We clear mines and unexploded ordnance under contract, and our operators still walk up to each suspect item. We want a remote-controlled tracked robot with an arm that carries the hand-held detector we already own and can also pick things up.

1. Twenty a year, at a build cost of up to €50,000 each without the detector.
2. It carries our detector unaltered: 4 kg, a 35 mm pole with 330 mm free to grip, and a search head of 305 × 170 mm.
3. It searches a lane 800 mm wide without moving its tracks, with the head's centre at least 400 mm ahead of them. Metal near the head upsets it.
4. With the detector on, it lifts 5 kg at 1.25 m from the arm's root, on ground tilted up to 10°. It grasps objects up to 170 mm wide.
5. At most 650 mm wide and, without arm and detector, 1,050 mm long. 60 mm clear under the belly.
6. 80 kg complete, so that four people can lift it.
7. 3.5 km/h on the level, slopes of 35°, and kerbs of 150 mm.
8. 24 V, with four hours on one battery. The battery is changed on site with one hand tool.
9. The operator sees all round from at least 600 mm up, ahead of the tracks, and at the hand, and can speak to people nearby.
10. A button on the robot, or loss of radio, stops tracks and arm and holds them. The picture stays on. Panel devices fit standard 22 mm holes, as our spares do.
11. Rain and mud splashes, but no wading.
12. Our other tools, up to 4 kg, replace the detector. They bolt on with M2.5 screws at 24 places on an 80 mm circle, with a lead through the middle.
13. The maker is a machine shop with three-axis mills. There is no money for moulds, dies or casting patterns, and two fitters assemble.

**Design reasoning**

**What the ground and the load ask for**

1. I size the drives for 91 kg, the sum of my piece weights with the detector, not for the 80 kg wanted. A 35° slope then takes 91 × 9.81 × sin 35° = 512 N. Rolling drag, taken as a tenth of the load on the ground, adds 73 N. At the track's 91 mm pitch radius that is 27 N m for each sprocket.

2. The arm's worst case is straight out with 5 kg in the fingers, 1.40 m from the shoulder. With estimated weights, the moment is 5 × 1.40 + 3 × 1.2 (hand) + 4 × 0.76 (forearm) + 4 × 0.65 (detector) + 8 × 0.25 (upper arm) = 18.2 kg m, or 179 N m.

**Climbing a kerb inside 650 mm**

3. One track a side changes its shape. The two front idlers sit on a rocker, 170 mm ahead of its shaft and 120 mm behind it. At 45° the nose idler rises 120 mm, so its axle stands at 230 mm, 80 mm above the edge of a 150 mm kerb. Separate climbing arms with their own 70 mm tracks would widen the robot from 580 to 720 mm, which is too wide.

4. The rocker's swing changes the track's path. Each nose idler therefore slides, pressed out by two springs, with 9 mm of travel in and 27 mm out.

5. One gearmotor turns both rockers through a duplex chain and a cross shaft. With the whole weight on the rear idlers it needs 91 × 9.81 × 0.12 = 107 N m, against 115 N m rated. A torque limiter slips at 175 N m. If one rocker takes all of that, the shaft's 22 mm end, 18.5 mm under its keyseat, sees 141 MPa in torsion. Quenched and tempered 42CrMo4 yields at about 430 MPa in shear, but the keyseat's notch, bending and fatigue have yet to be worked out.

6. The chain pulls 115 / 0.0265 = 4.3 kN. The driving sprocket has two bearings of its own, so the gearmotor's shaft carries only torque.

7. Each track has a 400 W, 25:1 right-angle gearmotor giving 28 N m at 118 rpm. It lies along the hull's side. In-line units across the hull would need at least 2 × 190 = 380 mm, and there are 344 mm inside. The battery slides between the two motors.

**Pointing the detector with the arm**

8. A turret sweeps the head. Steering the whole robot would scrub the tracks over unsearched ground. The turret gives 60 N m through a 100:1 strain wave unit. At full reach on a 10° tilt it needs 179 × sin 10° = 31 N m.

9. Shoulder, elbow and wrist pitch each use a worm stage followed by a strain wave set.
   - A worm alone loses. On the 75 mm shoulder wheel, 179 N m is 4.8 kN on a 16 mm bronze face. Behind the strain wave set the wheel carries about 3 N m.
   - A motor on the joint's axis also loses. On the driven side the 170 mm shoulder gearmotor would reach 232 mm from the centre plane, across the detector's line at 184 mm. The worm lets it lie along the arm.

| Axis | Needed | Rated drive | Reducer's mean limit |
|---|---|---|---|
| Shoulder | 179 N m | 210 | 216 |
| Elbow | 79 N m | 90 | 108 |
| Wrist pitch | 25 N m | 27 | 39 |
| Wrist roll, 5 kg held 100 mm off axis | 5 N m | 10 | spur pair 44:20 |

10. The upper arm is a box of two 7.94 mm plates and two 10 mm webs, 124 mm wide. The shoulder runs in two 50 × 65 mm bearings, one in the pedestal's barrel and one in its cap.

**Keeping the hand away from the search head**

11. In the search pose a straight hand would put its fingertips 19 mm above the ground, beside the head. The forearm is therefore a beam and a strut with 130 mm between them, and the 108 mm wide palm folds back into that gap.

12. Two fingers on parallel links open to 200 mm. One single-start worm drives both, and its motor's brake holds them without power. The cranks share 23 N m on 105 mm links, about 110 N a finger. Holding 5 kg at a friction of 0.3 takes 82 N. Ordnance must not slip, so the grip needs twice that. The roll spindle's 23 mm bore leaves no room for a stronger gearmotor, so the controller closes the fingers at the drive's 30 N m peak for a moment, 143 N each, and the brake then holds them. Their pads have slanting ribs, which bite whichever way an object slips, and are to reach a friction of 0.4 on wet metal. That holds 2 × 0.4 × 143 = 114 N, 2.3 times the load. Twice the load takes a friction of 0.34; the pads are to be tested.

**Power, stopping and leads**

13. The pack holds 25.2 V × 40 Ah = 1,008 Wh, or 252 W over four hours. A 100 A main fuse feeds three 40 A branches. Leads are sized to their fuses, up to 25 mm².

14. Stop button, key and the radio's fail-safe contact hold in one contactor. When it drops, the brakes close. Cameras and radio are fed ahead of it and stay live until the key is turned off.

15. The arm's 16 A crosses the turret on two 10 A rings a pole. At the wrist the lead winds 3.6 loose turns on a drum.

**Making twenty a year without tooling**

- Hull, arm and cases: 6061-T6, milled, routed or turned. Castings would need patterns.
- Flat brackets and lids: laser-cut.
- Finger links and shoulder trunnion: 7075-T6.
- Shafts, worms and gears: 42CrMo4, with worm threads and gear teeth hardened.
- Gaskets and finger pads: NBR, laser-cut.
- Bought: motors, tracks, chain, battery, cameras, bearings and electronics. The cost aim decides two more. Worm wheels are stock bronze, and the strain wave sets are bare components in our own housings, not complete actuators. One joint board type serves six motors.

**Putting it together**

1. Stand front wall and flipper drive on the floor plate. Lay in the cross shaft, close the chain and add the rear wall.
2. Push on the sides with their track drives. Fit the deck with the turret drive hung under it.
3. Build the flippers, with a clamp on their springs until the plates are on. Fit them, then the sprockets, and close the tracks.
4. Add front bracket, mast, pedestal, upper arm, forearm and hand.
5. Clamp on the detector. Fit the service tray from below and slide in the battery.

The three branch fuses, the computer and the power board are reached through the belly tray, behind twelve screws. The robot must be raised or tipped for that. Each robot comes with a stand that holds it on a rail under each track, so that nobody reaches under a jacked load. The stand is not in the model that follows; it is still to be drawn, for the robot's 91 kg.

**Check against the brief**

1. Cost: not costed. Stock wheels, component sets, one joint board and no tooling serve it. Bought parts and machining have to be priced against the €50,000 before release.
2. Detector: met. The clamp grips 76 mm of the pole.
3. Lane: met. With the head 138 mm above the ground, its centre is 500 mm ahead of the tracks, and 460 mm when the head's rim reaches the lane's edges. Lowered to 40 mm, it is still about 430 mm ahead there. The aluminium wrist end stands about 150 mm from the head, so its effect on the detector is to be tested.
4. Lift: to be tested. By calculation the arm carries 5 kg at 1.40 m, on estimated weights, and the fingers hold it with a factor of 114 / 49 = 2.3, if the ribbed pads reach their friction of 0.4. The wrist has 2 of its 27 N m to spare, so the hand has to be weighed. Stability with the arm out sideways is to be tested: the centre of mass lies 18.2 / 96 = 0.19 m out, the tracks' edge 0.275 m, and its height has to be worked out for 10°. Beyond about 19° of tilt the turret lacks rated torque at full reach. Grasp: met, 200 mm. With the detector on, the hand must first roll a quarter turn, or a wide-open finger meets the search head.
5. Size: met. 580 of 650 mm wide, about 930 of 1,050 mm long over the turning camera, 68 mm clear against 60.
6. Mass: missed. The pieces add up to 91 kg with the detector. At least 11 kg must come out of the milled parts, whose strength then has to be worked out again; until then six people lift it, at 91 / 6 = 15 kg each. The model that follows has neither this change nor the camera's move under 9, and must not be released without them.
7. Speed: met by calculation, 118 × 60 × 0.572 m = 4.0 km/h against 3.5. Slope: not shown. 27 of 28 N m is too close on a guessed drag, which has to be measured; 80 kg would take 23. Grip to be tested. Kerb: to be tested. The rockers need 107 of 115 N m, and 94 at 80 kg, so the mass must come down first. The arm must first draw back 35°, or the robot would tip forward over its rear idlers.
8. 24 V: met. Four hours: to be tested. Battery change: met. Each spare pack comes with its own hatch, so that a change takes four M5 screws and one key. The screws have a nylon patch, as a liquid thread lock would have to be renewed each time. The patch must go all round the thread, as the holes pass through the rear wall outside the gasket and splashes would creep in. A patch serves about five changes, so spare screws come with each pack.
9. View all round: missed. The pan-tilt camera's axis is 719 mm up, but the raised arm hides part of its view ahead. The mast's fixed camera must move to the upper arm's elbow end, 767 mm up in the search pose, and look ahead from there; its aim, its lead and its room have to be worked out, as the folded fingertips pass 25 mm from the arm's end. Other views and speech: met, with cameras on mast, front and wrist, and a loudspeaker.
10. Stop: provided, to be tested. 22 mm holes: met, bored 22.3 mm.
11. Weather: sealed against splashes, to be tested.
12. Other tools: the 24 holes on 80 mm and the lead's way are there. The holes are drilled 2.9 mm, the usual clearance for M2.5: at 2.6 mm the screws would have only 0.1 mm of play, too little for 24 at once. The fit is to be tested. The 4 kg: met by calculation. Centred on the mount, with empty fingers, it takes 118 of 210 N m at the shoulder and 43 of 90 at the elbow.
13. Tooling: met. No piece that we make needs a mould, die or pattern. Worm threads and gear teeth are beyond three-axis mills, so a gear cutter has to be found. Two fitters: not shown, until the weight of each group they lift is worked out.

A track that has grown more than 27 mm is beyond the take-up, and a link must come out.

design.py (build123d, millimetres) builds the pieces and their assembly, and ends with product, the parts list, where each made piece names the folder of its shop programs. Its other words: bodies: what moves as one, the first standing still; joins: how the copies of a body hold; joints: a tree, each at 0 in the pose drawn; holds_by: the pair that keeps a setting, or hand, or load; stops: copies that meet at the end of a range; loops: pins that close a linkage; couples: gears, screws, belts and cables; rolls: how it runs on the floor; springs: their two ends; cables: drawn only; order: each copy with the way it comes from, and how far; show: about six seconds of the product at work; along: threaded on before the wire is fixed; yearly: how many are made in a year; spec: the ratings, loads, sizes and flows of such a product; drives: what moves each axis; tools: tool points with their payload; unit: two parts of one bought reducer or screw; tolerances: datums, sizes and fits that matter, by piece. Part 1 of 7:

FILE: design.py
"""Tracked mine detection robot: two variable-geometry tracks, a six-axis arm and a dual-sensor detector."""

import math
from collections import defaultdict
from contextlib import contextmanager
from typing import NamedTuple

from build123d import *


# ---------------------------------------------------------------- running gear (x to the rear, origin under the nose idlers)
AXLE_Z = 110
TRACK_PITCH = 38.1  # 1 1/2 inch modular track
WHEEL_TEETH, RUN_LINKS = 15, 18
TRACK_LINKS = 2 * RUN_LINKS + WHEEL_TEETH
TRACK_R = WHEEL_TEETH * TRACK_PITCH / (2 * math.pi)  # line of the track's pins
REAR_X = RUN_LINKS * TRACK_PITCH
TRACK_Y, TRACK_W = 240, 70
CLEAT, KNUCKLE_R, HORN = 10, 102, (18, 15, 16)  # horn: base, height, width
SPROCKET_TURN = 44
WHEEL_D, WHEEL_W, RIM_T, RIM_D = 160, 44, 10, 140
POST_R, POST_D, LUG_D, RIM_HOLE = 72.5, 10, 13, 4.5  # the posts between disc and ring drive the track's horns
SPOKES, SPOKE_W = 5, 15
SPROCKET_HUB, IDLER_HUB = (-31, 6), (-22, 4)
AXLE_D, IDLER_SEAT, AXLE_CENTRE = 20, 34, 5.5
NOSE, TAIL = 170, 120  # idlers ahead of and behind the flipper's shaft
PIVOT_X = NOSE
FLIPPER_R, FLIPPER_T, TONGUE = 50, 11, 34
BLOCK_X, BLOCK_H, COVER_X = (-73, 27), 51, (-82, 31.5)
BLOCK_W = TRACK_W / 2 + 0.5  # half width between the plates
CHEEK = BLOCK_W + FLIPPER_T
COVER_T = 3.42
TAKE_UP = (-9, 27)  # the nose plates slide so far in and out. The flipper's swing uses -3 to 7, so the track may be 10 short or 27 long; then a link comes out
TAIL_TIP, TAIL_TONGUE, PRONG, PRONG_TIP = -17.5, 18, 22.5, 20  # the nose plate's prongs reach past the tail plate's tongue
GUIDE_X, GUIDE_D, STOP_PIN, DRAIN_D = (-67, -31), 8, (-64, 12), 14
# Two springs press each nose idler into its track: 1020 N level, 935 N at 90 degrees, 675 N on the outer stop. Standing on it at the rated pull takes 630 N
SPRING_D, SPRING_WIRE, SPRING_COILS, SPRING_FREE, SPRING_L, SPRING_Y = 26, 3.5, 21, 185, 105, 33
SPRING_SEAT, TIE_T = BLOCK_X[0] + TAKE_UP[0], 13  # the tie makes one fork of two nose plates
TIE_POINTS = [(SPRING_SEAT - TIE_T / 2, y) for y in (-40.5, 40.5)]
CROSS_D, CROSS_JOURNAL, CROSS_END = 28, 25, 22
CHAIN_PITCH, CHAIN_ROLLER, CHAIN_TEETH, CHAIN_LINKS, CHAIN_Y = 12.7, 8.51, 13, 44, 143  # ISO 606 08B-2: breaks at 31 kN, 7 times the rated pull
CHAIN_ROWS = (-6.96, 6.96)
CHAIN_C = (CHAIN_LINKS - CHAIN_TEETH) * CHAIN_PITCH / 2
CHAIN_R = CHAIN_PITCH / 2 / math.sin(math.pi / CHAIN_TEETH)
CHAIN_RISE, CHAIN_T = 3, 7  # degrees up to the motor; tooth width
LIMITER_D, LIMITER_Y = 56, (86, 122)  # slips at 175 N m, between the drive's peak and what its gearhead bears
ANGLE_RING_D, ANGLE_RING_W, ANGLE_HEAD, ANGLE_AT = 44, 10, (15, 40, 44), (139.5, 60)  # reads the flippers' angle behind the limiter
CHAIN_HALF = CHAIN_ROWS[1] + CHAIN_T / 2
FLIPPER_MOTOR_AT = (PIVOT_X + CHAIN_C * math.cos(math.radians(CHAIN_RISE)), AXLE_Z + CHAIN_C * math.sin(math.radians(CHAIN_RISE)))
BRACKET_Y, SADDLE_Y, CARRIER_TOP, CHAIN_SHIM = (108, 125), (-52, -40), 166, 1.21
OUTRIGGER_Y, OUTRIGGER_X, JACK_Y, JACK_BORE = (159.5, 171.5), 402, (116, 170), 20  # the driving sprocket runs between two bearings of its own
CROSS_BEARING, CROSS_BEARING_Y = "4205", 160  # two rows: chain, track and weight put 7 kN on the right one
DRIVE_BLOCK_L, DRIVE_CUBE, DRIVE_BOLT, DRIVE_SPIGOT, DRIVE_NOSE = 40, 62, 25, 54, 6

# ---------------------------------------------------------------- hull
FRONT_X, SEAM_X, BACK_X = 116, 578, 728
HULL_Y, SIDE_T, WALL_T, SKIN = 186, 14, 10, 4
BELLY_Z, DECK_Z, DECK_T, FLOOR_T = 76, 200, 7.94, 3.04
IN_Y, TOP_Z = HULL_Y - SIDE_T, DECK_Z - DECK_T
EDGE_Y, BAY_Z = HULL_Y - SIDE_T / 2, (BELLY_Z + 17, TOP_Z - 17)
BULKHEAD_X, BULKHEAD_Y = 420, IN_Y + 5  # housed in the sides
BUMPER_Z, BUMPER_OUT, BUMPER_T = 146, 50, 9.53
GASKET_T, GASKET_ROOM = 2, 1.6  # squeezed by a fifth
BATTERY = ((452, BACK_X + GASKET_ROOM), (-66, 66), (82, 166))  # slides out through the rear wall
DOOR_Y, DOOR_Z, DOOR_T, DOOR_SEAL, DOOR_SCREW_Y, HANDLE_Y = 87, (BELLY_Z - FLOOR_T, 177), 6.35, (75, (BELLY_Z, 173)), 81, 40
RAIL_Y, DOCK_X, DOCK_NOSE = (54, 69), (432, 451.5), (464, 22, (92, 112))
TRAY_AT, TRAY_OPENING, TRAY_SEAL, TRAY_RIM, TRAY_T, CLINCH_HOLE = (255, 0), (118, 278), 7, 11, 4.76, 5.4  # computer and power board drop out of the belly on it
TRAY_Z = BELLY_Z - FLOOR_T - TRAY_T
TRAY_FLOOR = BELLY_Z - FLOOR_T - GASKET_ROOM
DRIVER_AT = (546, 72)
RADIO_AT, COMPUTER_AT, CONTACTOR_AT, FUSE_AT = (465, 130), (255, 70), (375, -130), (375, -160)
CONTACTOR_TOP, LIVE_TERMINAL, SWITCHED_TERMINAL = BELLY_Z + 48, (360, -128), (390, -128)
FUSE_BLOCK, FUSE_BLOCK_AT, FUSE_PITCH, FUSE_ROW_Y = (78, 28, 36), (280, -157), 18, -163  # at the edge of the belly's opening
PEG_D, PEG_L, PEG_PLAY = 6, 1.6, 0.4  # two pegs locate the fuse block in blind holes of the floor
CORE_D = {4: 3.5, 6: 5.5, 10: 7, 25: 9}  # single cores: mm2, and the diameter over the insulation
POWER_BOARD_AT, POWER_BOARD, POWER_HOLES, STANDOFF = (255, -85), (110, 100), (100, 90), 8
FRONT_LEAD, SPEAKER_LEAD, MAST_LEAD, AERIAL_LEAD, GLAND_D = (162, -62), (636, 90), (100, 179), (100, 154), 16  # M16 x 1.5 glands, fitted from inside
JOINT_BOARD, JOINT_HOLES, BOARD_T, BOSS_D, BOSS_H = (84, 44), (76, 36), 1.6, 6.5, 4
BOARD_R, BOARD_HOLE = 3, 3.2
PANEL_Z, STOP_Y, SWITCH_Y, SOCKET_Y, PANEL_HOLE = 158, 139, -103, -140, 22.3  # IEC 60947-5-1 22 mm holes

# ---------------------------------------------------------------- turret
TURRET_X, DISC_D, DISC_Z, DISC_BORE = 236, 150, (201, 214), 40
CABLE_TUBE_Z, SLIP_RING_D, SLIP_RING_L, ROTOR_D, ROTOR_FLATS = (130, DISC_Z[1] + 3), 22, 66, 10, 8
STAY_POST, STAY_T, STAY_POSTS = 70, 3.04, [(TURRET_X - 20, 64), (TURRET_X + 20, 64)]
CONDUIT_D, ELBOW_BEND, ELBOW_RISE = 13, 14, 17  # corrugated conduit NW 10, bore 10, and its swept fittings
WAVE_OD, WAVE_FT, WAVE_PCD, WAVE_BODY, WAVE_DEPTH = 115, 9, 102, 90, 27.5  # strain wave unit, size 25
WAVE_OUT_Z, WAVE_OUT_D, WAVE_OUT_PCD, WAVE_SHAFT, WAVE_BORE = 21, 76, 57, 35, 29
WAVE_IN_Z, WAVE_IN_D, WAVE_IN_PCD, WAVE_RATIO = -33.5, 42, 35.5, 100
WAVE_Z = TOP_Z - WAVE_FT
BELT_PITCH, BELT_W, BELT_TEETH, SMALL_PULLEY, LARGE_PULLEY, BELT_LAND = 5, 9, 85, 14, 56, 0.57  # HTD 5M
BELT_GROOVE = 3.3
BELT_R = [n * BELT_PITCH / (2 * math.pi) for n in (LARGE_PULLEY, SMALL_PULLEY)]
BELT_FREE = BELT_TEETH * BELT_PITCH - math.pi * sum(BELT_R)
BELT_C = (BELT_FREE + math.sqrt(BELT_FREE ** 2 - 8 * (BELT_R[0] - BELT_R[1]) ** 2)) / 4
BELT_Z, MOTOR_PLATE_T, TURRET_SPACER = WAVE_Z + WAVE_IN_Z - 11, 4.76, 42
MOTOR_PLATE_Z = TOP_Z - TURRET_SPACER

# ---------------------------------------------------------------- arm (each link: x along it, z toward the robot's left)
SHOULDER_AT = (229, 337)
UPPER_ARM, FOREARM = 510, 500
UPPER_ANGLE, FORE_ANGLE = 122.5, 234
UPRIGHT_R, UPRIGHT_Z, UPRIGHT_FOOT = 42, (34, 50), 60
UPRIGHT_HEAD, BARREL_D, BARREL_FLANGE, BARREL_BOLTS, BARREL_PLAY = 96, 92, 114, 80, 0.1
ARM_Z, ARM_T = 62, 7.94
ARM_IN = ARM_Z - ARM_T
ARM_LOW, ARM_HIGH, ROOT_R, TIP_R = 48, -61, 56, 50
WEB_X, WEB_T = (62, 448), 10
SHOULDER_D, SHOULDER_PILOT, TRUNNION_D = 98, 61, 53
CASE_Z, COVER_Z, CAP_Z, CAP_D, FAR_Z, FAR_D = 118, 125, 133, 76, -112, 84
CASE_X, CASE_FLANGE, ENCODER_WAY = (-54, 75), 67, (-17.5, 110)
BOX_X, BOX_Y, BOX_Z, BOX_END = (75, 250), (-86, 24), 130, 12
LID_X, LID_Y, LID_T = 135, -41, 6
ELBOW_D, ELBOW_SHAFT, ELBOW_END = 92, 20, 25
BEAM_R, BEAM_Z, BEAM_FLOOR, BEAM_BAY = 41, (65, 103), 4, 34.5
BEAM_COVER_T, BEAM_END, COVER_SEAM, RIB_R, RIB_H = 3.04, 467, 398, 27, 8
BEAM_TOP = BEAM_Z[1] + BEAM_COVER_T
SEAL_T, SEAL_ROOM = 1, 0.8  # the arm's gaskets, squeezed by a fifth
SEAL_X, SEAL_Y, BAR_W, BAR_Y, BAR_T, WEEP_D = (105, 112), (30, 39.6), 12, 37, 4.76, 2.5
FAR_BEAM_Z, FAR_BEAM_R = (-77, -65), 30
DRUM_D, DRUM_FLANGE, WRIST_LEAD_D, DRUM_TURNS = 36, 64, 7, 3.6  # the wrist's lead is wound on its long spacer
TOOL_MOUNT_X, TOOL_BASE_T = 337, 9.53
POLE_Z, POLE_D, LOWER_POLE_D, CLAMP_X, CLAMP_R = 184, 35, 22, (62, 138), 26
HEAD_L, HEAD_W, HEAD_TILT, HEAD_HINGE, HEAD_Z = 305, 170, 2.5, (-482, 201), (138, 174)
WRIST_SHAFT, SMALL_BORE, NOSE_D, ROOT_Z, WRIST_CAP_Z = 17, 12, 50, 20, 125
BODY_R, BODY_Z, BODY_L, BODY_WALL, BODY_LID_T = 27, (-28, 53), 120, 6, 3.04
ROLL_X, ROLL_CAP_X, SPINDLE_X = 162, 172, 179
FLANGE_D, FLANGE_PILOT, FLANGE_BOLTS = 55, 40, 47  # the gripper comes off here
ROLL_TEETH, PINION_TEETH, SPINDLE_D, GEAR_SEAT = 44, 20, 30, 32  # module 1
ROLL_C = (ROLL_TEETH + PINION_TEETH) / 2
PALM_X, PALM_T = 215, 13
LINK_L, LINK_W, LINK_T, FOLLOWER = 105, 16, 4.76, (-20, 22)
PIN_Z, PIN_D, PIN_END, PIN_SQUARE = PALM_T + 0.2, 10, 7, 8
FINGER_L, PAD_T, GRIP_ANGLE = 105, 2, 72

# ---------------------------------------------------------------- mast, rack and front bracket
MAST_X, MAST_D, MAST_WALL, MAST_Z = 758, 30, 2, (220, 599)
FOOT_D, FOOT_T, GUSSET_T = 56, 4.76, 3.04
COLLAR_Z, COLLAR_T, AERIAL_X, AERIAL_D = (364, 540), 12, 24, 10
CAMERA_BLOCK_Z, MAST_CAP_T, MAST_PIN_Z = (555, 593), 5, 584
PAN_Z = MAST_Z[1] + MAST_CAP_T
TILT_AT = (17, 115)
RACK_X, RACK_W, RACK_Y, RACK_H, RACK_T, LEG_Y = 673, 44, 85, 72, 6.35, 72
SHELF_Z, SHELF_T, SHELF_GAP, SHELF_Y, SHELF_X, BACK_PLATE_T = 244, 3.42, 34, 85, 52, 6.35
LAMP_AT, LAMP_TURN, LAMP_PLATE_T, FRONT_CAMERA_X = (80, 52), 30, 1.9, 74


class WormSet(NamedTuple):
    """A right-hand worm and its wheel. Lengths along the worm run from the mesh toward the motor."""
    module: float
    teeth: int
    starts: int
    worm_d: float
    face: float
    thread: float
    tail: float  # outer face of the tail bearing
    tail_bearing: str
    head: float  # outer face of the head bearing
    head_bearing: str
    socket: float
    z: float  # plane of the mesh in its link

    @property
    def centres(self):
        return (self.module * self.teeth + self.worm_d) / 2

    @property
    def pitch(self):
        return math.pi * self.module

    @property
    def lead(self):
        return self.starts * self.pitch

    @property
    def ratio(self):
        return self.teeth / self.starts


class WaveSet(NamedTuple):
    """A strain wave cup set, 100 to 1. Its circular spline stands on z = 0, and the cup hangs below."""
    d: float
    width: float
    bolts: float
    screw: int
    teeth_d: float
    cup: float  # down to the output face
    boss: float
    boss_t: float
    boss_bolts: tuple  # circle, count
    boss_screw: int
    bore: float
    hub: float
    hub_top: float
    shaft: float


# At shoulder, elbow and wrist the worm only turns the wave generator, with 3.4, 1.4 and 0.4 N m; the strain wave set carries the joint's torque.
SHOULDER_SET = WormSet(2.5, 30, 3, 25, 16, 40, -54, "7201", 73, "7904", 12, 92)
ELBOW_SET = WormSet(2, 30, 3, 20, 14, 30, -26, "7000", 48, "7902", 8, -20)
WRIST_SET = WormSet(1.25, 26, 3, 13.5, 9, 20, -20, "707", 31.5, "7801", 6, 85.5)
SMALL_SET = WormSet(1.25, 26, 1, 13.5, 11, 20, -20, "707", 28.5, "7801", 6, 0)  # gripper
ELBOW_FACE, WRIST_FACE, SMALL_FACE = ELBOW_SET.head + 2, WRIST_SET.head + 1.5, SMALL_SET.head + 1.5
END_CAP_D, SMALL_END_CAP_D, END_CAP_T = 20, 13, 4  # each shuts the press anvil's way to a worm's tail bearing
SHOULDER_WAVE = WaveSet(110, 14, 100, 5, 81.3, 23.8, 52, 7, (40, 10), 6, 26, 31.4, 20.2, 14)  # size 32: 216 N m mean, 333 peak
ELBOW_WAVE = WaveSet(85, 10, 75, 4, 63.5, 21.8, 40, 6.3, (31.5, 8), 5, 20, 46, 7.7, 27)  # size 25 with a hollow generator: 108 N m mean, 157 peak
WRIST_WAVE = WaveSet(60, 6.5, 54, 3, 43.2, 21.4, 27.2, 3.5, (19.5, 8), 4, 11, 18.8, 11.1, 8)  # size 17: 39 N m mean, 54 peak
SHOULDER_WAVE_Z, ELBOW_WAVE_Z, WRIST_WAVE_Z = -10, 13.2, 60.5
SHOULDER_BOSS, ELBOW_BOSS, WRIST_BOSS = SHOULDER_WAVE_Z + SHOULDER_WAVE.cup, ELBOW_WAVE_Z + ELBOW_WAVE.cup, WRIST_WAVE_Z - WRIST_WAVE.cup

BEARINGS = {"687": (7, 14, 5), "4205": (25, 52, 18), "6004": (20, 42, 12), "6005": (25, 47, 12), "6006": (30, 55, 13), "6802": (15, 24, 5), "6804": (20, 32, 7), "6806": (30, 42, 7),
            "6807": (35, 47, 7), "6810": (50, 65, 7), "6901": (12, 24, 6), "6903": (17, 30, 7), "6906": (30, 47, 9), "16006": (30, 55, 9),
            "7201": (12, 32, 10), "7904": (20, 37, 9), "7000": (10, 26, 8), "7902": (15, 28, 7), "707": (7, 19, 6), "7801": (12, 21, 5)}
KEYS = {6: (2, 1.2, 1), 8: (2, 1.2, 1), 12: (4, 2.5, 1.8), 14: (5, 3, 2.3), 17: (5, 3, 2.3), 20: (6, 3.5, 2.8), 22: (6, 3.5, 2.8), 25: (8, 4, 3.3)}  # DIN 6885: width, shaft depth, hub depth
PITCH = {3: 0.5, 4: 0.7, 5: 0.8, 6: 1, 8: 1.25}
CLEAR = {3: 3.4, 4: 4.5, 5: 5.5, 6: 6.6, 8: 9}
CAP_HEAD, HEX_KEY = {3: 5.5, 4: 7, 5: 8.5, 6: 10}, {3: 2.5, 4: 3, 5: 4, 6: 5}  # ISO 4762
SMALL_KEY = {3: 2, 4: 2.5, 5: 3, 6: 4, 8: 5}  # ISO 10642 and ISO 7380
SLIP, SNUG, TIGHT, PRESS, SPIGOT, LEAD_IN = 0.02, 0.005, 0.01, 0.07, 0.12, 0.5
DOWELS = {"Dowel": (6, 16), "Stout dowel": (8, 16), "Small dowel": (3, 8)}  # ISO 2338
DIAMONDS = {"Dowel": "Diamond pin", "Stout dowel": "Stout diamond pin", "Small dowel": "Small diamond pin"}  # the second pin of a pair
DIAMOND_PRESS = 0.015  # its p6 shank in a reamed H7 hole
PIN_COLLAR, PIN_RECESS = 1, 1.1  # its collar, as wide as it is thick, is shut into a recess by the mating face
(DOWEL_D, DOWEL_L), (STOUT_D, STOUT_L), (SMALL_DOWEL_D, SMALL_DOWEL_L) = DOWELS.values()


# ---------------------------------------------------------------- features
CUT = Mode.SUBTRACT
DOWN = (Align.CENTER, Align.CENTER, Align.MAX)


def polar(r, angle):
    return r * math.cos(math.radians(angle)), r * math.sin(math.radians(angle))


def ring_of(d, count, start=0, at=(0, 0)):
    return [(at[0] + p, at[1] + q) for p, q in (polar(d / 2, start + 360 * k / count) for k in range(count))]


def grid(ps, qs):
    return [(p, q) for p in ps for q in qs]


def corners(size, at=(0, 0)):
    return grid((at[0] - size[0] / 2, at[0] + size[0] / 2), (at[1] - size[1] / 2, at[1] + size[1] / 2))


def both(a):
    return -a, a


def point(along, level, at):
    """A point from its level along an axis and its two other coordinates, in their order."""
    return {"x": (level, *at), "y": (at[0], level, at[1]), "z": (*at, level)}[along]


def sketch_plane(along, span):
    return {"x": Plane.YZ.offset(min(span)), "y": Plane.XZ.offset(-max(span)), "z": Plane.XY.offset(min(span))}[along]


def facing(out, level, at=(0, 0)):
    """A frame on a face; its z points the way out: "+x", "-z" and so on."""
    return Plane(point(out[1], level, at), x_dir=point(out[1], 0, (1, 0)), z_dir=point(out[1], int(out[0] + "1"), (0, 0))).location


def outline(points, r=0):
    """A closed polygon as a face; a third number rounds that corner."""
    ends = []
    for a, b, c in zip(points[-1:] + points[:-1], points, points[1:] + points[:1]):
        radius, corner = b[2] if len(b) > 2 else r, Vector(*b[:2])
        back, on = (Vector(*a[:2]) - corner).normalized(), (Vector(*c[:2]) - corner).normalized()
        half = math.radians(back.get_angle(on)) / 2
        run = radius / math.tan(half)
        ends.append((corner + back * run, corner + (back + on).normalized() * (radius / math.sin(half) - radius), corner + on * run))
    edges = []
    for (start, middle, end), following in zip(ends, ends[1:] + ends[:1]):
        if (end - start).length > 1e-6:
            edges.append(Edge.make_three_point_arc(start, middle, end))
        if (following[0] - end).length > 1e-6:
            edges.append(Edge.make_line(end, following[0]))
    face = Face(Wire(edges))
    return face if face.normal_at().Z > 0 else -face


def prism(points, span, along="z", r=0, mode=Mode.ADD):
    with BuildSketch(sketch_plane(along, span)) as sketch:
        add(outline(points, r))
    extrude(sketch.sketch, amount=abs(span[1] - span[0]), mode=mode)


def slab(x, y, z, r=0, along="z", mode=Mode.ADD):
    """A box between limits, its edges along one axis rounded."""
    span, (p0, p1), (q0, q1) = {"x": (x, y, z), "y": (y, x, z), "z": (z, x, y)}[along]
    prism([(p0, q0), (p1, q0), (p1, q1), (p0, q1)], span, along, r, mode)


def rod(d, span, *at, along="z", mode=Mode.ADD):
    with BuildSketch(sketch_plane(along, span)) as sketch:
        with Locations(*(at or [(0, 0)])):
            Circle(d / 2)
    extrude(sketch.sketch, amount=abs(span[1] - span[0]), mode=mode)


def hole(d, span, *at, along="z"):
    rod(d, span, *at, along=along, mode=CUT)


def collar_recess(d, face, inward, *at, along="z"):
    """Takes the collar of a diamond pin of diameter d."""
    hole(d + 2 * PIN_COLLAR + 0.5, (face, face + inward * PIN_RECESS), *at, along=along)


def slots(d, travel, span, *at, turn=0):
    """Slots that let a screw move so far each way."""
    with BuildSketch(sketch_plane("z", span)) as sketch:
        with Locations(*at):
            SlotCenterToCenter(2 * travel, d, rotation=turn)
    extrude(sketch.sketch, amount=abs(span[1] - span[0]), mode=CUT)


def seat(d, mouth, floor, *at, along="z"):
    """A fitting bore with its lead-in."""
    with Locations(*[facing(("+" if mouth > floor else "-") + along, mouth, p) for p in at or [(0, 0)]]):
        Cylinder(d / 2, abs(mouth - floor), align=DOWN, mode=CUT)
        Cone(d / 2 - LEAD_IN, d / 2 + LEAD_IN, 2 * LEAD_IN, align=DOWN, mode=CUT)


def crossings(shape, d, at=(0, 0)):
    """The corners of a sketch where its outline meets a circle."""
    on_circle = lambda v: abs(math.hypot(v.X - at[0], v.Y - at[1]) - d / 2) < 0.01
    return [v for edge in shape.edges().filter_by(GeomType.LINE) for v in edge.vertices() if on_circle(v)]


def turned(outside, inside=(), edge=LEAD_IN):
    """A revolve about z. outside, inside: steps (diameter, z from, z to) with z rising; outer corners get a chamfer."""
    rim = [(d / 2, z) for d, *span in outside for z in span]
    rim += [(d / 2, z) for d, *span in inside for z in span][::-1] if inside else [(0, rim[-1][1]), (0, rim[0][1])]
    points = []
    for a, b, c in zip(rim[-1:] + rim[:-1], rim, rim[1:] + rim[:1]):
        back, on = Vector(*a) - Vector(*b), Vector(*c) - Vector(*b)
        if edge and b[0] and on.cross(back).Z > 0 and min(back.length, on.length) > 2.5 * edge:
            points += [tuple(Vector(*b) + way.normalized() * edge)[:2] for way in (back, on)]
        else:
            points.append(b)
    with BuildSketch(Plane.XZ) as section:
        add(outline(points))
    revolve(section.sketch, Axis.Z)


def keyway(d, span, x=0):
    width, _, depth = KEYS[d]
    slab((x, x + d / 2 + depth), both(width / 2), span, mode=CUT)


def keyseat(d, z, length, square=False):
    """For a square-ended key the seat runs on by the cutter's radius."""
    width, depth, _ = KEYS[d]
    length += width * square
    slab((d / 2 - depth, d / 2 + 3 * square), both(width / 2), (z - length / 2, z + length / 2), width / 2, "x", CUT)


# The tracks shake every screw. In metal it gets a medium anaerobic lock; that cracks ABS, so those in or beside ABS are bought with a patch and go in dry.
# So are the battery hatch's, which come out at every change; their patch goes all round, to seal the holes through the rear wall
ANAEROBIC, PATCH = "thread lock", "nylon patch"


class Screws(NamedTuple):
    """A pattern of like screws. places: on the face under the heads; grip: from there to the tapped face; sink: counterbore."""
    head: str
    d: int
    length: int
    places: tuple
    grip: float
    sink: float = 0
    grade: str = ""
    lock: str = ANAEROBIC

    def at(self, *frames):
        return self._replace(places=tuple(f * p for f in frames for p in self.places))

    def __add__(self, other):
        return self._replace(places=self.places + other.places)

    @property
    def reach(self):
        return self.length + self.sink - self.grip


def screws(head, d, length, out, face, points, grip, sink=0, grade="", lock=ANAEROBIC):
    return Screws(head, d, length, tuple(facing(out, face, p) for p in points), grip, sink, grade, lock)


def boss_screws(wave, length, out, face, grip, sink=0):
    return screws("Cap", wave.boss_screw, length, out, face, ring_of(*wave.boss_bolts), grip, sink, "12.9")


def clearance(*patterns):
    for s in patterns:
        with Locations(*s.places):
            Cylinder(CLEAR[s.d] / 2, s.grip, align=DOWN, mode=CUT)
            if s.head == "Countersunk":
                Cone(s.d / 2, 1.12 * s.d, 0.62 * s.d, align=DOWN, mode=CUT)
            elif s.sink:
                Cylinder(CAP_HEAD[s.d] / 2 + 0.25, s.sink, align=DOWN, mode=CUT)


def thread_depth(s):
    return math.ceil(s.reach + 1.5 * PITCH[s.d])


def tapped(*patterns, through=0):
    """Threads at their major diameter, and the tap drill's hole below them; through: the wall that they pass."""
    for s in patterns:
        with Locations(*[p * Pos(0, 0, -s.grip) for p in s.places]):
            Cylinder(s.d / 2, through or thread_depth(s), align=DOWN, mode=CUT)
            if not through:
                Cylinder(round(s.d - PITCH[s.d] + 0.01, 1) / 2, thread_depth(s) + 2 * PITCH[s.d], align=DOWN, mode=CUT)


def backlash(module):
    return 0.08 * module


def tooth_gap(module, teeth, over=1.3):
    """The gap between two involute teeth of 20 degrees, on +x."""
    pitch_r, base_r = module * teeth / 2, module * teeth / 2 * math.cos(math.radians(20))
    root_r, tip_r = pitch_r - 1.25 * module, pitch_r + over * module
    involute = lambda r: math.tan(a := math.acos(min(base_r / r, 1))) - a
    half = lambda r: math.degrees((math.pi * module / 2 + backlash(module)) / (2 * pitch_r) + involute(r) - involute(pitch_r))
    low = max(base_r, root_r + 0.2 * module)
    radii = [low + (tip_r - low) * (k / 5) ** 1.5 for k in range(6)]
    flanks = [[Vector(*polar(r, side * half(r))) for r in radii] for side in (-1, 1)]
    feet = [Vector(*polar(root_r, side * half(low))) for side in (-1, 1)]
    return Face(Wire([Edge.make_line(feet[1], feet[0]), Edge.make_line(feet[0], flanks[0][0]), Edge.make_spline(flanks[0]), Edge.make_line(flanks[0][-1], flanks[1][-1]),
                      Edge.make_spline(flanks[1][::-1]), Edge.make_line(flanks[1][0], feet[1])]))


def tooth_gaps(module, teeth, span):
    with BuildSketch(Plane.XY.offset(span[0] - 0.5)) as gaps:
        with PolarLocations(0, teeth):
            add(tooth_gap(module, teeth))
    extrude(gaps.sketch, amount=span[1] - span[0] + 1, mode=CUT)


def lead_angle(gears):
    return math.degrees(math.atan(gears.starts * gears.module / gears.worm_d))


# ---------------------------------------------------------------- frames
LEFT, RIGHT = Rot(90, 0, 0), Rot(-90, 0, 0)  # z points out of that side
REAR = {side: Pos(REAR_X, 0, AXLE_Z) * turn for side, turn in (("left", LEFT), ("right", RIGHT))}
FLIPPER = {side: Pos(PIVOT_X, 0, AXLE_Z) * turn * Pos(0, 0, TRACK_Y) for side, turn in (("left", LEFT), ("right", RIGHT))}
FLIP = Rot(180, 0, 0)
CROSS = Pos(PIVOT_X, 0, AXLE_Z) * RIGHT
FLIPPER_MOTOR = facing("+y", BRACKET_Y[0], FLIPPER_MOTOR_AT)
WAVE = Pos(TURRET_X, 0, WAVE_Z)
TURRET_MOTOR = Pos(TURRET_X, -BELT_C, MOTOR_PLATE_Z) * FLIP
TURRET = Pos(TURRET_X, 0, 0)
SHOULDER = Pos(SHOULDER_AT[0], 0, SHOULDER_AT[1]) * LEFT
PEDESTAL = SHOULDER * Rot(0, 0, 90)  # x up
UPPER = SHOULDER * Rot(0, 0, UPPER_ANGLE)
AT_ELBOW = Pos(UPPER_ARM, 0, 0)
ELBOW = UPPER * AT_ELBOW
FORE = ELBOW * Rot(0, 0, FORE_ANGLE - UPPER_ANGLE)
AT_WRIST = Pos(FOREARM, 0, 0)
WRIST = FORE * AT_WRIST * Rot(0, 0, 180)  # folded back between the beams
AT_SPINDLE = Plane((0, 0, 0), x_dir=(0, 0, 1), z_dir=(1, 0, 0)).location
AT_PALM = Pos(PALM_X, 0, 0) * LEFT
PALM = WRIST * AT_PALM
MAST = Pos(MAST_X, 0, 0)
PAN = MAST * Pos(0, 0, PAN_Z)
TILT = PAN * Pos(TILT_AT[0], 0, TILT_AT[1])


def worm_frame(at, to_wheel, to_motor):
    return Plane(at, x_dir=to_wheel, z_dir=to_motor).location


AT_SHOULDER_WORM = worm_frame((0, -SHOULDER_SET.centres, SHOULDER_SET.z), (0, 1, 0), (1, 0, 0))
AT_ELBOW_WORM = worm_frame((0, -ELBOW_SET.centres, ELBOW_SET.z), (0, 1, 0), (-1, 0, 0))
AT_WRIST_WORM = worm_frame((FOREARM, WRIST_SET.centres, WRIST_SET.z), (0, -1, 0), (-1, 0, 0))
AT_GRIP_WORM = worm_frame((0, 0, 0), (0, 1, 0), (-1, 0, 0))
AT_SHOULDER_MOTOR = AT_SHOULDER_WORM * Pos(0, 0, CASE_X[1]) * FLIP
AT_ELBOW_MOTOR = AT_ELBOW_WORM * Pos(0, 0, ELBOW_FACE) * FLIP
AT_WRIST_MOTOR = AT_WRIST_WORM * Pos(0, 0, WRIST_FACE) * FLIP
AT_GRIP_MOTOR = AT_GRIP_WORM * Pos(0, 0, SMALL_FACE) * Rot(0, 0, 90) * FLIP
AT_ROLL_MOTOR = Pos(BODY_L, 0, ROLL_C) * AT_SPINDLE
AT_SHOULDER_WAVE, AT_ELBOW_WAVE, AT_WRIST_WAVE = Pos(0, 0, SHOULDER_WAVE_Z) * FLIP, Pos(0, 0, ELBOW_WAVE_Z) * FLIP, Pos(0, 0, WRIST_WAVE_Z)
WALL_BOARDS = [facing("+x", FRONT_X + WALL_T + BOSS_H, (y, 160)) for y in both(62)]
BEAM_BOARDS = [facing("+z", BEAM_Z[0] + STANDOFF, at) for at in ((156, 0), (243, 0), (376, -12))]
LID_BOARD = facing("-z", BOX_Z - LID_T - BOSS_H, (190, -8))
LEGS = [facing("-y", y, (RACK_X, DECK_Z)) if y < 0 else Pos(RACK_X, y, DECK_Z) * Rot(0, 0, 180) * LEFT for y in both(LEG_Y)]
LAMPS = [Pos(LAMP_AT[0], side * LAMP_AT[1], SHELF_Z) * Rot(0, 0, -side * LAMP_TURN) for side in (-1, 1)]
FRONT_CAMERA = Pos(FRONT_CAMERA_X, 0, SHELF_Z)


class Gearmotor(NamedTuple):
    """Flange face on z = 0, shaft toward +z."""
    d: float
    gearhead: float
    length: float
    flange: tuple
    bolts: tuple
    screw: int
    pilot: tuple
    shaft: tuple


SHOULDER_MOTOR = Gearmotor(42, 42, 170, (50, 50, 6), (38, 38), 4, (37, 2), (12, 19))
ELBOW_MOTOR = Gearmotor(36, 34, 155, (40, 40, 6), (31, 31), 4, (28, 2), (8, 13))
SMALL_MOTOR = Gearmotor(22, 44, 105, (22.6, 32, 4), (16, 26), 3, (21, 1.5), (6, 10))
ROLL_MOTOR = Gearmotor(28, 42, 84, (28, 40, 4), (19, 33), 3, (24, 2), (8, 15))


def flange_screws(motor):
    return screws("Cap", motor.screw, 16 if motor.screw == 4 else 10, "-z", -motor.flange[2], corners(motor.bolts), motor.flange[2])


# ---------------------------------------------------------------- screw patterns, in the frame of the link that they hold together
FRONT_MID, BACK_MID, BULKHEAD_MID = FRONT_X + WALL_T / 2, BACK_X - WALL_T / 2, BULKHEAD_X + WALL_T / 2
WALL_POINTS = grid((FRONT_MID, BACK_MID), (-120, -40, 40, 120)) + grid((BULKHEAD_MID,), both(55))
DECK_SCREWS = screws("Countersunk", 4, 16, "+z", DECK_Z, grid((140, 260, 380, 500, 560, 596, 686), both(EDGE_Y)) + WALL_POINTS, DECK_T)
PAYLOAD_HOLES = screws("Cap", 4, 2.5, "+z", DECK_Z, grid((341, 417), (41, 66, 88)) + grid((330, 380), (-108, -57, 26)) + [(380, 101)], 0)  # blind, and left empty
FLOOR_POINTS = grid((FRONT_MID,), (-120, -40, 40, 120)) + grid((BULKHEAD_MID,), both(55)) + grid((BACK_MID,), (*both(DOOR_SCREW_Y), *both(140)))
FLOOR_SCREWS = screws("Button", 4, 12, "-z", BELLY_Z - FLOOR_T, grid((220, 340, 460, 560, 596, 645), both(EDGE_Y)) + FLOOR_POINTS, FLOOR_T)
SIDE_Z, SIDE_FACES = (98, 134, 170), (("left", "-y", -HULL_Y), ("right", "+y", HULL_Y))
SIDE_SCREWS = {side: screws("Cap", 4, 20, out, y, grid((FRONT_MID, BACK_MID), SIDE_Z), SIDE_T, 4.5) for side, out, y in SIDE_FACES}
BULKHEAD_SCREWS = {side: screws("Cap", 4, 16, out, y, grid((BULKHEAD_MID,), SIDE_Z), HULL_Y - BULKHEAD_Y, 4.5) for side, out, y in SIDE_FACES}
BUMPER_SCREWS = screws("Cap", 4, 20, "+x", FRONT_X + WALL_T, grid((-150, -122, 122, 150), (BUMPER_Z + BUMPER_T / 2,)), WALL_T)
DRIVE_SCREWS = screws("Countersunk", 5, 65, "+z", HULL_Y, corners((2 * DRIVE_BOLT, 2 * DRIVE_BOLT)), SIDE_T + DRIVE_BLOCK_L)
RING_SCREWS = screws("Button", 5, 20, "+z", 0, ring_of(2 * POST_R, SPOKES, 360 / WHEEL_TEETH), RIM_T)
WASHER_T = 4
END_SCREW = screws("Countersunk", 6, 16, "+z", WASHER_T, [(0, 0)], WASHER_T + 0.5)
SPROCKET_Z = TRACK_Y + WHEEL_W / 2
FLIPPER_CAP_L = FLIPPER_T + COVER_T
FLIPPER_CAP_SCREW = screws("Countersunk", 6, 30, "+z", FLIPPER_CAP_L, [(0, 0)], FLIPPER_CAP_L + 0.5)
RAIL_SCREWS = screws("Countersunk", 4, 12, "+z", CHEEK + COVER_T, grid((-67, -31, 20), both(42.5)), COVER_T)
TONGUE_SCREWS = screws("Countersunk", 4, 25, "+z", CHEEK + COVER_T, grid(GUIDE_X, (0,)) + [(20, -13), (20, 13)], COVER_T + FLIPPER_T)
FLIPPER_MOTOR_SCREWS = screws("Countersunk", 6, 30, "+z", BRACKET_Y[1] - BRACKET_Y[0], ring_of(65, 4, 45), BRACKET_Y[1] - BRACKET_Y[0])
CARRIERS = [Pos(0, sum(y) / 2, 0) for y in (BRACKET_Y, SADDLE_Y, (BRACKET_Y[1], OUTRIGGER_Y[1]))]
OUTRIGGER_DOWELS = grid((410,), (106, 134))
OUTRIGGER_SCREWS = screws("Cap", 4, 50, "+y", OUTRIGGER_Y[1], grid((410,), (82.5, 159.5)), OUTRIGGER_Y[1] - BRACKET_Y[1], 4.5)
CARRIER_Z, CARRIER_FEET = (92, 120, 148), grid((340, 392), (sum(BRACKET_Y) / 2, sum(SADDLE_Y) / 2))
CARRIER_SCREWS = screws("Countersunk", 6, 20, "+x", BULKHEAD_X + WALL_T, grid((0,), CARRIER_Z), WALL_T + CHAIN_SHIM).at(*CARRIERS)
BRACKET_FOOT_SCREWS = screws("Button", 4, 12, "-z", BELLY_Z - FLOOR_T, CARRIER_FEET, FLOOR_T)
under_floor = lambda points: screws("Button", 4, 12, "-z", BELLY_Z - FLOOR_T, points, FLOOR_T)
BATTERY_Z = sum(BATTERY[2]) / 2
DOOR_FACE = BACK_X + DOOR_T
BATTERY_SCREWS = screws("Button", 4, 12, "+x", DOOR_FACE, corners((108, 56), (0, BATTERY_Z)), DOOR_T - GASKET_ROOM, lock=PATCH)
DOOR_SCREWS = screws("Cap", 5, 16, "+x", DOOR_FACE, grid(both(DOOR_SCREW_Y), (96, 150)), DOOR_T, lock=PATCH)
HANDLE_SCREWS = screws("Countersunk", 4, 12, "-x", BACK_X + GASKET_ROOM, grid(both(HANDLE_Y), (BATTERY_Z,)), DOOR_T - GASKET_ROOM, lock=PATCH)
RAIL_X = (BATTERY[0][0], BACK_X - WALL_T - 2)
RAILS = [Pos(sum(RAIL_X) / 2, 0) * Rot(0, 0, turn) for turn in (0, 180)]
BATTERY_RAIL_SCREWS = screws("Button", 4, 8, "-z", BELLY_Z - FLOOR_T, grid((-110, 0, 110), (RAIL_Y[0] + 6,)), FLOOR_T)
DOCK_SCREWS = under_floor(grid((sum(DOCK_X) / 2,), both(22)))
TRAY_SIZE = [side + 2 * (TRAY_SEAL + TRAY_RIM) for side in TRAY_OPENING]
TRAY_BOLTS = [side - TRAY_RIM for side in TRAY_SIZE]
TRAY_POINTS = [(TRAY_AT[0] + x, y) for x, y in grid((-TRAY_BOLTS[0] / 2,), range(-120, 121, 60)) + grid((-30,), both(TRAY_BOLTS[1] / 2))  # none under the chain's sprocket
               + grid((TRAY_BOLTS[0] / 2,), [k * TRAY_BOLTS[1] / 4 for k in range(-2, 3)])]
TRAY_SCREWS = screws("Countersunk", 4, 10, "-z", TRAY_Z, TRAY_POINTS, TRAY_T)
COMPUTER_SCREWS = screws("Countersunk", 4, 12, "-z", TRAY_Z, corners((90, 80), COMPUTER_AT), TRAY_FLOOR - TRAY_Z)
CONTACTOR_SCREWS = under_floor(grid((CONTACTOR_AT[0] - 24, CONTACTOR_AT[0] + 24), CONTACTOR_AT[1:]))
FUSE_SCREWS = under_floor(grid((FUSE_AT[0] - 24, FUSE_AT[0] + 24), FUSE_AT[1:]))
FUSE_BLOCK_SCREWS = under_floor([(FUSE_BLOCK_AT[0] + x, FUSE_ROW_Y) for x in both(30)])  # outside the tray's rim
FUSE_BLOCK_PEGS = [(FUSE_BLOCK_AT[0] + x, FUSE_ROW_Y) for x in both(FUSE_PITCH)]
FEED_FUSE_SCREW = screws("Cap", 5, 16, "+z", CONTACTOR_TOP + 4, [LIVE_TERMINAL], 4)
ANGLE_SCREWS = under_floor(grid(ANGLE_AT[:1], (ANGLE_AT[1] - 14, ANGLE_AT[1] + 14)))
POWER_BOARD_Z = TRAY_Z + STANDOFF
POWER_BOARD_SCREWS = screws("Cap", 3, 6, "+z", POWER_BOARD_Z + BOARD_T, corners(POWER_HOLES, POWER_BOARD_AT), BOARD_T)
BOARD_SCREWS = screws("Cap", 3, 6, "+z", BOARD_T, corners(JOINT_HOLES), BOARD_T)
DRIVER_SCREWS = screws("Countersunk", 5, 16, "+z", DECK_T, corners((50, 54)), DECK_T)
DRIVERS = [Pos(DRIVER_AT[0], y, TOP_Z) for y in both(DRIVER_AT[1])]
RADIO_SCREWS = screws("Countersunk", 4, 16, "+z", DECK_T, [(0, -24), (0, 24)], DECK_T)
RADIO = Pos(*RADIO_AT, TOP_Z)
WAVE_SCREWS = screws("Cap", 4, 16, "-z", 0, ring_of(WAVE_PCD, 12), WAVE_FT)
PULLEY_SCREWS = screws("Cap", 3, 10, "-z", WAVE_IN_Z - 5, ring_of(WAVE_IN_PCD, 6), 5)
PLATE_POSTS = corners((100, 60), (TURRET_X, -BELT_C))
PLATE_SCREWS = screws("Countersunk", 4, 55, "+z", DECK_Z, PLATE_POSTS, DECK_T + TURRET_SPACER)
STAY_Z = TOP_Z - STAY_POST
STAY_TOP_SCREWS = screws("Countersunk", 4, 16, "+z", DECK_Z, STAY_POSTS, DECK_T)
STAY_SCREWS = screws("Button", 4, 12, "-z", STAY_Z - STAY_T, STAY_POSTS, STAY_T)
TURRET_MOTOR_PCD, BELT_TRAVEL = 50, 2
TURRET_MOTOR_SCREWS = screws("Button", 4, 12, "+z", MOTOR_PLATE_T, ring_of(TURRET_MOTOR_PCD, 4), MOTOR_PLATE_T)
DISC_SCREWS = screws("Cap", 4, 16, "+z", DISC_Z[1], ring_of(WAVE_OUT_PCD, 12), DISC_Z[1] - WAVE_Z - WAVE_OUT_Z)
UPRIGHT_L = SHOULDER_AT[1] - DISC_Z[1]
UPRIGHT_SCREWS = screws("Cap", 6, 20, "-x", DISC_Z[0] - SHOULDER_AT[1], [(-32, 48), (0, 52), (32, 48)], DISC_Z[1] - DISC_Z[0], 6.5)
UPRIGHT_DOWELS, BARREL_DOWELS = grid(both(16), (51,)), ring_of(BARREL_BOLTS, 2)
BARREL_SCREWS = screws("Cap", 5, 16, "+z", UPRIGHT_Z[1], ring_of(BARREL_BOLTS, 8, 22.5), UPRIGHT_Z[1] - UPRIGHT_Z[0], 7.5)
BARREL_END = BARREL_PLAY - UPRIGHT_Z[0]

SPLINE_SCREWS = screws("Countersunk", 5, 35, "-z", BARREL_END, ring_of(SHOULDER_WAVE.bolts, 12), SHOULDER_WAVE_Z - BARREL_END)
WEB_POINTS = grid((73, 195, 317, 439), (ARM_LOW - WEB_T / 2, ARM_HIGH + WEB_T / 2))
WEB_SCREWS = screws("Cap", 4, 12, "+z", ARM_Z, WEB_POINTS, ARM_T, 4.2)
FAR_WEB_SCREWS = screws("Cap", 4, 12, "-z", -ARM_Z, WEB_POINTS, ARM_T, 4.2)
CASE_FLOOR = ARM_Z + 8
CASE_DOWEL, ELBOW_DOWEL = (55, -22), polar(38, 110)
TRUNNION_TOP = CASE_FLOOR + 5
CASE_SCREWS = screws("Cap", 5, 20, "+z", TRUNNION_TOP, ring_of(71, 8, 22.5), TRUNNION_TOP - ARM_Z)
# Tightened to 15, 9 and 4.5 N m on dry faces, the flexsplines' screws hold 450, 200 and 77 N m by friction; the motors give 320, 135 and 43
TRUNNION_SCREWS = boss_screws(SHOULDER_WAVE, 70, "+z", TRUNNION_TOP, TRUNNION_TOP - SHOULDER_BOSS + SHOULDER_WAVE.boss_t, 6.2)
WORM_CAP_T = 6.35
WORM_CAP_SCREWS = screws("Countersunk", 4, 16, "-x", CASE_X[0] - WORM_CAP_T, corners((32, 36), (-SHOULDER_SET.centres, SHOULDER_SET.z)), WORM_CAP_T)
GREASE_LID_T, CASE_BACK = 4.76, -SHOULDER_SET.centres - 22
GREASE_LID_SCREWS = screws("Countersunk", 4, 12, "-y", CASE_BACK - GREASE_LID_T, grid((-20, 42), (SHOULDER_SET.z - 17, SHOULDER_SET.z + 17)), GREASE_LID_T)
COVER_SCREWS = screws("Cap", 4, 8, "+z", COVER_Z, ring_of(89, 6), COVER_Z - CASE_Z, 4.2)
CAP_SCREWS = screws("Cap", 3, 10, "+z", CAP_Z, ring_of(66, 6, 45), CAP_Z - COVER_Z, 3.2)
ENCODER_SCREWS = screws("Cap", 4, 8, "+z", 8, ring_of(26, 4, 17), 8, 4.2)
FAR_SCREWS = screws("Cap", 5, 50, "-z", FAR_Z, ring_of(72, 4, 45), -FAR_Z - ARM_Z, 8.5)
BOX_SCREWS = screws("Cap", 4, 70, "+z", BOX_Z, [(141, -24), (160, 19.5), (221, 19.5), (239, -24)], BOX_Z - ARM_Z, 4.2)
BOX_END_SCREWS = screws("Cap", 4, 20, "+x", BOX_X[1] + BOX_END, [(-79, 72), (-79, 122), (17, 72), (17, 114)], BOX_END)
CONDUIT_HOLES = [(122, 21), (274, 21), (432, 21)]
BOX_LEAD, LOOP_LEAD = (190, -8), (400, 12)
HAND_HOLE, PLUG_COVER_T = ((162, 268), (-35, 25)), 14
ARM_FUSES = ((213, 262), (-16, 24), (ARM_IN - 34, ARM_IN))  # behind the hand hole
ARM_FUSE_SCREWS = screws("Cap", 3, 40, "-z", ARM_FUSES[2][0], grid((246,), (-12, 20)), ARM_IN - ARM_FUSES[2][0])
PLUG_COVER_SCREWS = screws("Cap", 4, 16, "-z", -ARM_Z - PLUG_COVER_T, grid((156, 274), (-41, 31)), PLUG_COVER_T, 4.2)
ELBOW_SCREWS = screws("Cap", 4, 12, "+z", ARM_Z, ring_of(82, 6, 20), ARM_T, 4.2)
FAR_ELBOW_SCREWS = screws("Cap", 4, 12, "-z", -ARM_Z, ring_of(82, 6, 20), ARM_T, 4.2)
ELBOW_SPLINE_SCREWS = screws("Cap", 4, 20, "-z", ELBOW_WAVE_Z - ELBOW_WAVE.width, ring_of(ELBOW_WAVE.bolts, 12), ELBOW_WAVE.width)
ELBOW_BOSS_SCREWS = boss_screws(ELBOW_WAVE, 12, "-z", ELBOW_BOSS - ELBOW_WAVE.boss_t, ELBOW_WAVE.boss_t)
GENERATOR_SCREWS = screws("Cap", 3, 16, "+z", ELBOW_WAVE_Z, ring_of(39, 4), ELBOW_WAVE.hub_top)
SLEEVE_D, WHEEL_HUB_D = 40, 52
WHEEL_SET_SCREW = screws("Set", 4, 6, "+x", WHEEL_HUB_D / 2, [(0, -ELBOW_SET.face / 2 - 5)], 0)
STRUT_END_SCREW = END_SCREW._replace(grip=WASHER_T)
HUB_TOP = BEAM_Z[1] - 6
BEAM_COVER_SCREWS = screws("Cap", 4, 12, "+z", BEAM_TOP, grid((0, 96, 192, 288), both(34)), BEAM_COVER_T)
WALL_Y = (BEAM_R + BEAM_BAY) / 2
WRIST_COVER_SCREWS = screws("Cap", 3, 10, "+z", BEAM_TOP, grid((424,), both(WALL_Y)) + grid((504,), both(36)), BEAM_COVER_T)
SEAM_SCREWS = screws("Cap", 3, 10, "+z", BEAM_TOP, grid((385,), both(WALL_Y)), BEAM_COVER_T)
WRIST_CASE_SCREWS = screws("Countersunk", 4, 16, "-z", BEAM_Z[0], grid((435, 458), (-22, -5)), BEAM_FLOOR)
TOOL_BASE_SCREWS = screws("Cap", 3, 16, "+z", BEAM_TOP + TOOL_BASE_T, corners((72, 2 * WALL_Y), (TOOL_MOUNT_X, 0)), TOOL_BASE_T + BEAM_COVER_T, 3.2)
TOOL_MOUNT = Pos(TOOL_MOUNT_X, 0, BEAM_TOP + TOOL_BASE_T)
TOOL_CUP_SCREWS = screws("Cap", 4, 20, "+z", 12, ring_of(56, 4), 12)
CLAMP_WINDOW = (BEAM_TOP + 21, POLE_Z - 23)
CLAMP_BASE_SCREWS = screws("Cap", 5, 35, "+z", POLE_Z, grid((83, 101), both(11)), POLE_Z - BEAM_Z[1], POLE_Z - CLAMP_WINDOW[0])
CLAMP_SCREWS = screws("Cap", 4, 20, "+z", POLE_Z + 10, grid((70, 130), both(21.5)), 11, lock=PATCH)
CLIP_T, CLIP_ARM, OUTER_CLIPS, INNER_CLIPS, CLIP_Y = 1.5, 10, (110, 210), (350, 450), (-8, 12)
CLIP_SCREWS = screws("Cap", 3, 10, "-z", FAR_BEAM_Z[0] - CLIP_T, grid(OUTER_CLIPS, CLIP_Y[:1]), CLIP_T)
INNER_CLIP_SCREWS = Screws("Cap", 3, 10, tuple(Pos(x, CLIP_Y[1], FAR_BEAM_Z[1] + CLIP_T) * Rot(0, 0, 180) for x in INNER_CLIPS), CLIP_T)
BODY_CLIP_SCREW = Screws("Cap", 3, 6, (Pos(67, -8.5, BODY_Z[0] - CLIP_T) * Rot(0, 0, -360 * DRUM_TURNS) * FLIP,), CLIP_T)
SMALL_WASHER_T = 3
SMALL_END_SCREW = screws("Countersunk", 4, 12, "+z", SMALL_WASHER_T, [(0, 0)], SMALL_WASHER_T + 0.5)
NOSE_FLANGE = WRIST_WAVE_Z - 6
NOSE_SCREWS = screws("Cap", 3, 16, "-z", NOSE_FLANGE, ring_of(WRIST_WAVE.bolts, 12, 180)[:8], WRIST_WAVE_Z + WRIST_WAVE.width - NOSE_FLANGE, 3.2)  # none under the worm
WRIST_BOSS_SCREWS = boss_screws(WRIST_WAVE, 8, "+z", WRIST_BOSS + WRIST_WAVE.boss_t, WRIST_WAVE.boss_t)
GENERATOR_END_SCREW = screws("Flanged", 4, 8, "-z", WRIST_WAVE_Z, [(0, 0)], 0.2)
GENERATOR_SET_SCREW = screws("Set", 3, 5, "+x", WRIST_WAVE.shaft / 2 + 5, [(0, WRIST_WAVE.hub_top - 2.3)], 0)
WRIST_ENCODER = AT_WRIST * Pos(0, 0, WRIST_CAP_Z - 8) * Rot(0, 0, 28)
WALL_Z = (BODY_Z[0] + BODY_WALL / 2, BODY_Z[1] - BODY_WALL / 2)
LID_Y_OUT = -BODY_R - BODY_LID_T
BODY_LID_SCREWS = screws("Cap", 3, 10, "-y", LID_Y_OUT, grid((40, 70, 100), WALL_Z), BODY_LID_T)
ROLL_SCREWS = screws("Cap", 3, 60, "+x", ROLL_CAP_X, grid(both(22), WALL_Z), ROLL_CAP_X - BODY_L)
JUNCTION_Y, JUNCTION_LEADS, JUNCTION_GROMMETS, GROMMET_ROOM = -62, ((-50, 0), (-50, 22)), ("Small grommet", "Medium grommet"), 17
LID_LEAD, BEAM_LEADS = (22.5, 4), ((270, 27), (304, 25))
GROMMETS = {"Grommet": (12, 8), "Medium grommet": (10, WRIST_LEAD_D), "Small grommet": (6, 4)}  # hole, bore: each grips a lead of its own size
JUNCTION_SCREWS = screws("Cap", 3, 40, "-y", JUNCTION_Y, grid((8,), (-8, 13)), -JUNCTION_Y - BODY_R, 3.2)
WRIST_CAMERA_SCREWS = screws("Cap", 3, 10, "-y", -BODY_R - 3, grid((127,), (-20, 24)), 3)
PALM_BACK = PALM_X - SMALL_FACE
SPINDLE_SCREWS = screws("Cap", 4, 12, "+z", PALM_BACK, [polar(FLANGE_BOLTS / 2, a) for a in (65, 115, 245, 295)], PALM_BACK - SPINDLE_X)
SPINDLE_DOWEL = (FLANGE_BOLTS / 2, 0)
PIN_SCREW = screws("Flanged", 4, 8, "+z", PIN_Z + LINK_T, [(0, 0)], 0.2)
BRACKET_TOP = MAST_Z[0]
MAST_BRACKET_SCREWS = screws("Cap", 5, 20, "+z", BRACKET_TOP, grid((668, 706), both(13)), BRACKET_TOP - DECK_Z, 7)
FOOT_SCREWS = screws("Button", 4, 12, "+z", MAST_Z[0] + FOOT_T, ring_of(46, 4, 45), FOOT_T)
MAST_PIN_SCREW = screws("Countersunk", 4, 16, "+x", 19, [(0, MAST_PIN_Z)], 19 - MAST_D / 2 + MAST_WALL)
PAN_SCREWS = screws("Button", 4, 12, "-z", MAST_Z[1], ring_of(46, 4, 45), MAST_CAP_T)
LEG_TOP_SCREWS = screws("Countersunk", 4, 16, "+y", RACK_H + RACK_T, grid(both(17), (0,)), RACK_T)
LEG_FOOT_SCREWS = screws("Countersunk", 4, 16, "-y", -DECK_T, grid(both(17), (0,)), DECK_T)
SPEAKER = Pos(RACK_X, 0, DECK_Z + RACK_H)
SPEAKER_SCREWS = screws("Countersunk", 4, 12, "+z", RACK_T, [(0, -12), (0, 12)], RACK_T, lock=PATCH)
PLATE_X = FRONT_X - BACK_PLATE_T
BACK_PLATE_SCREWS = screws("Button", 4, 12, "-x", PLATE_X, grid((-76, 0, 76), (184,)), BACK_PLATE_T)
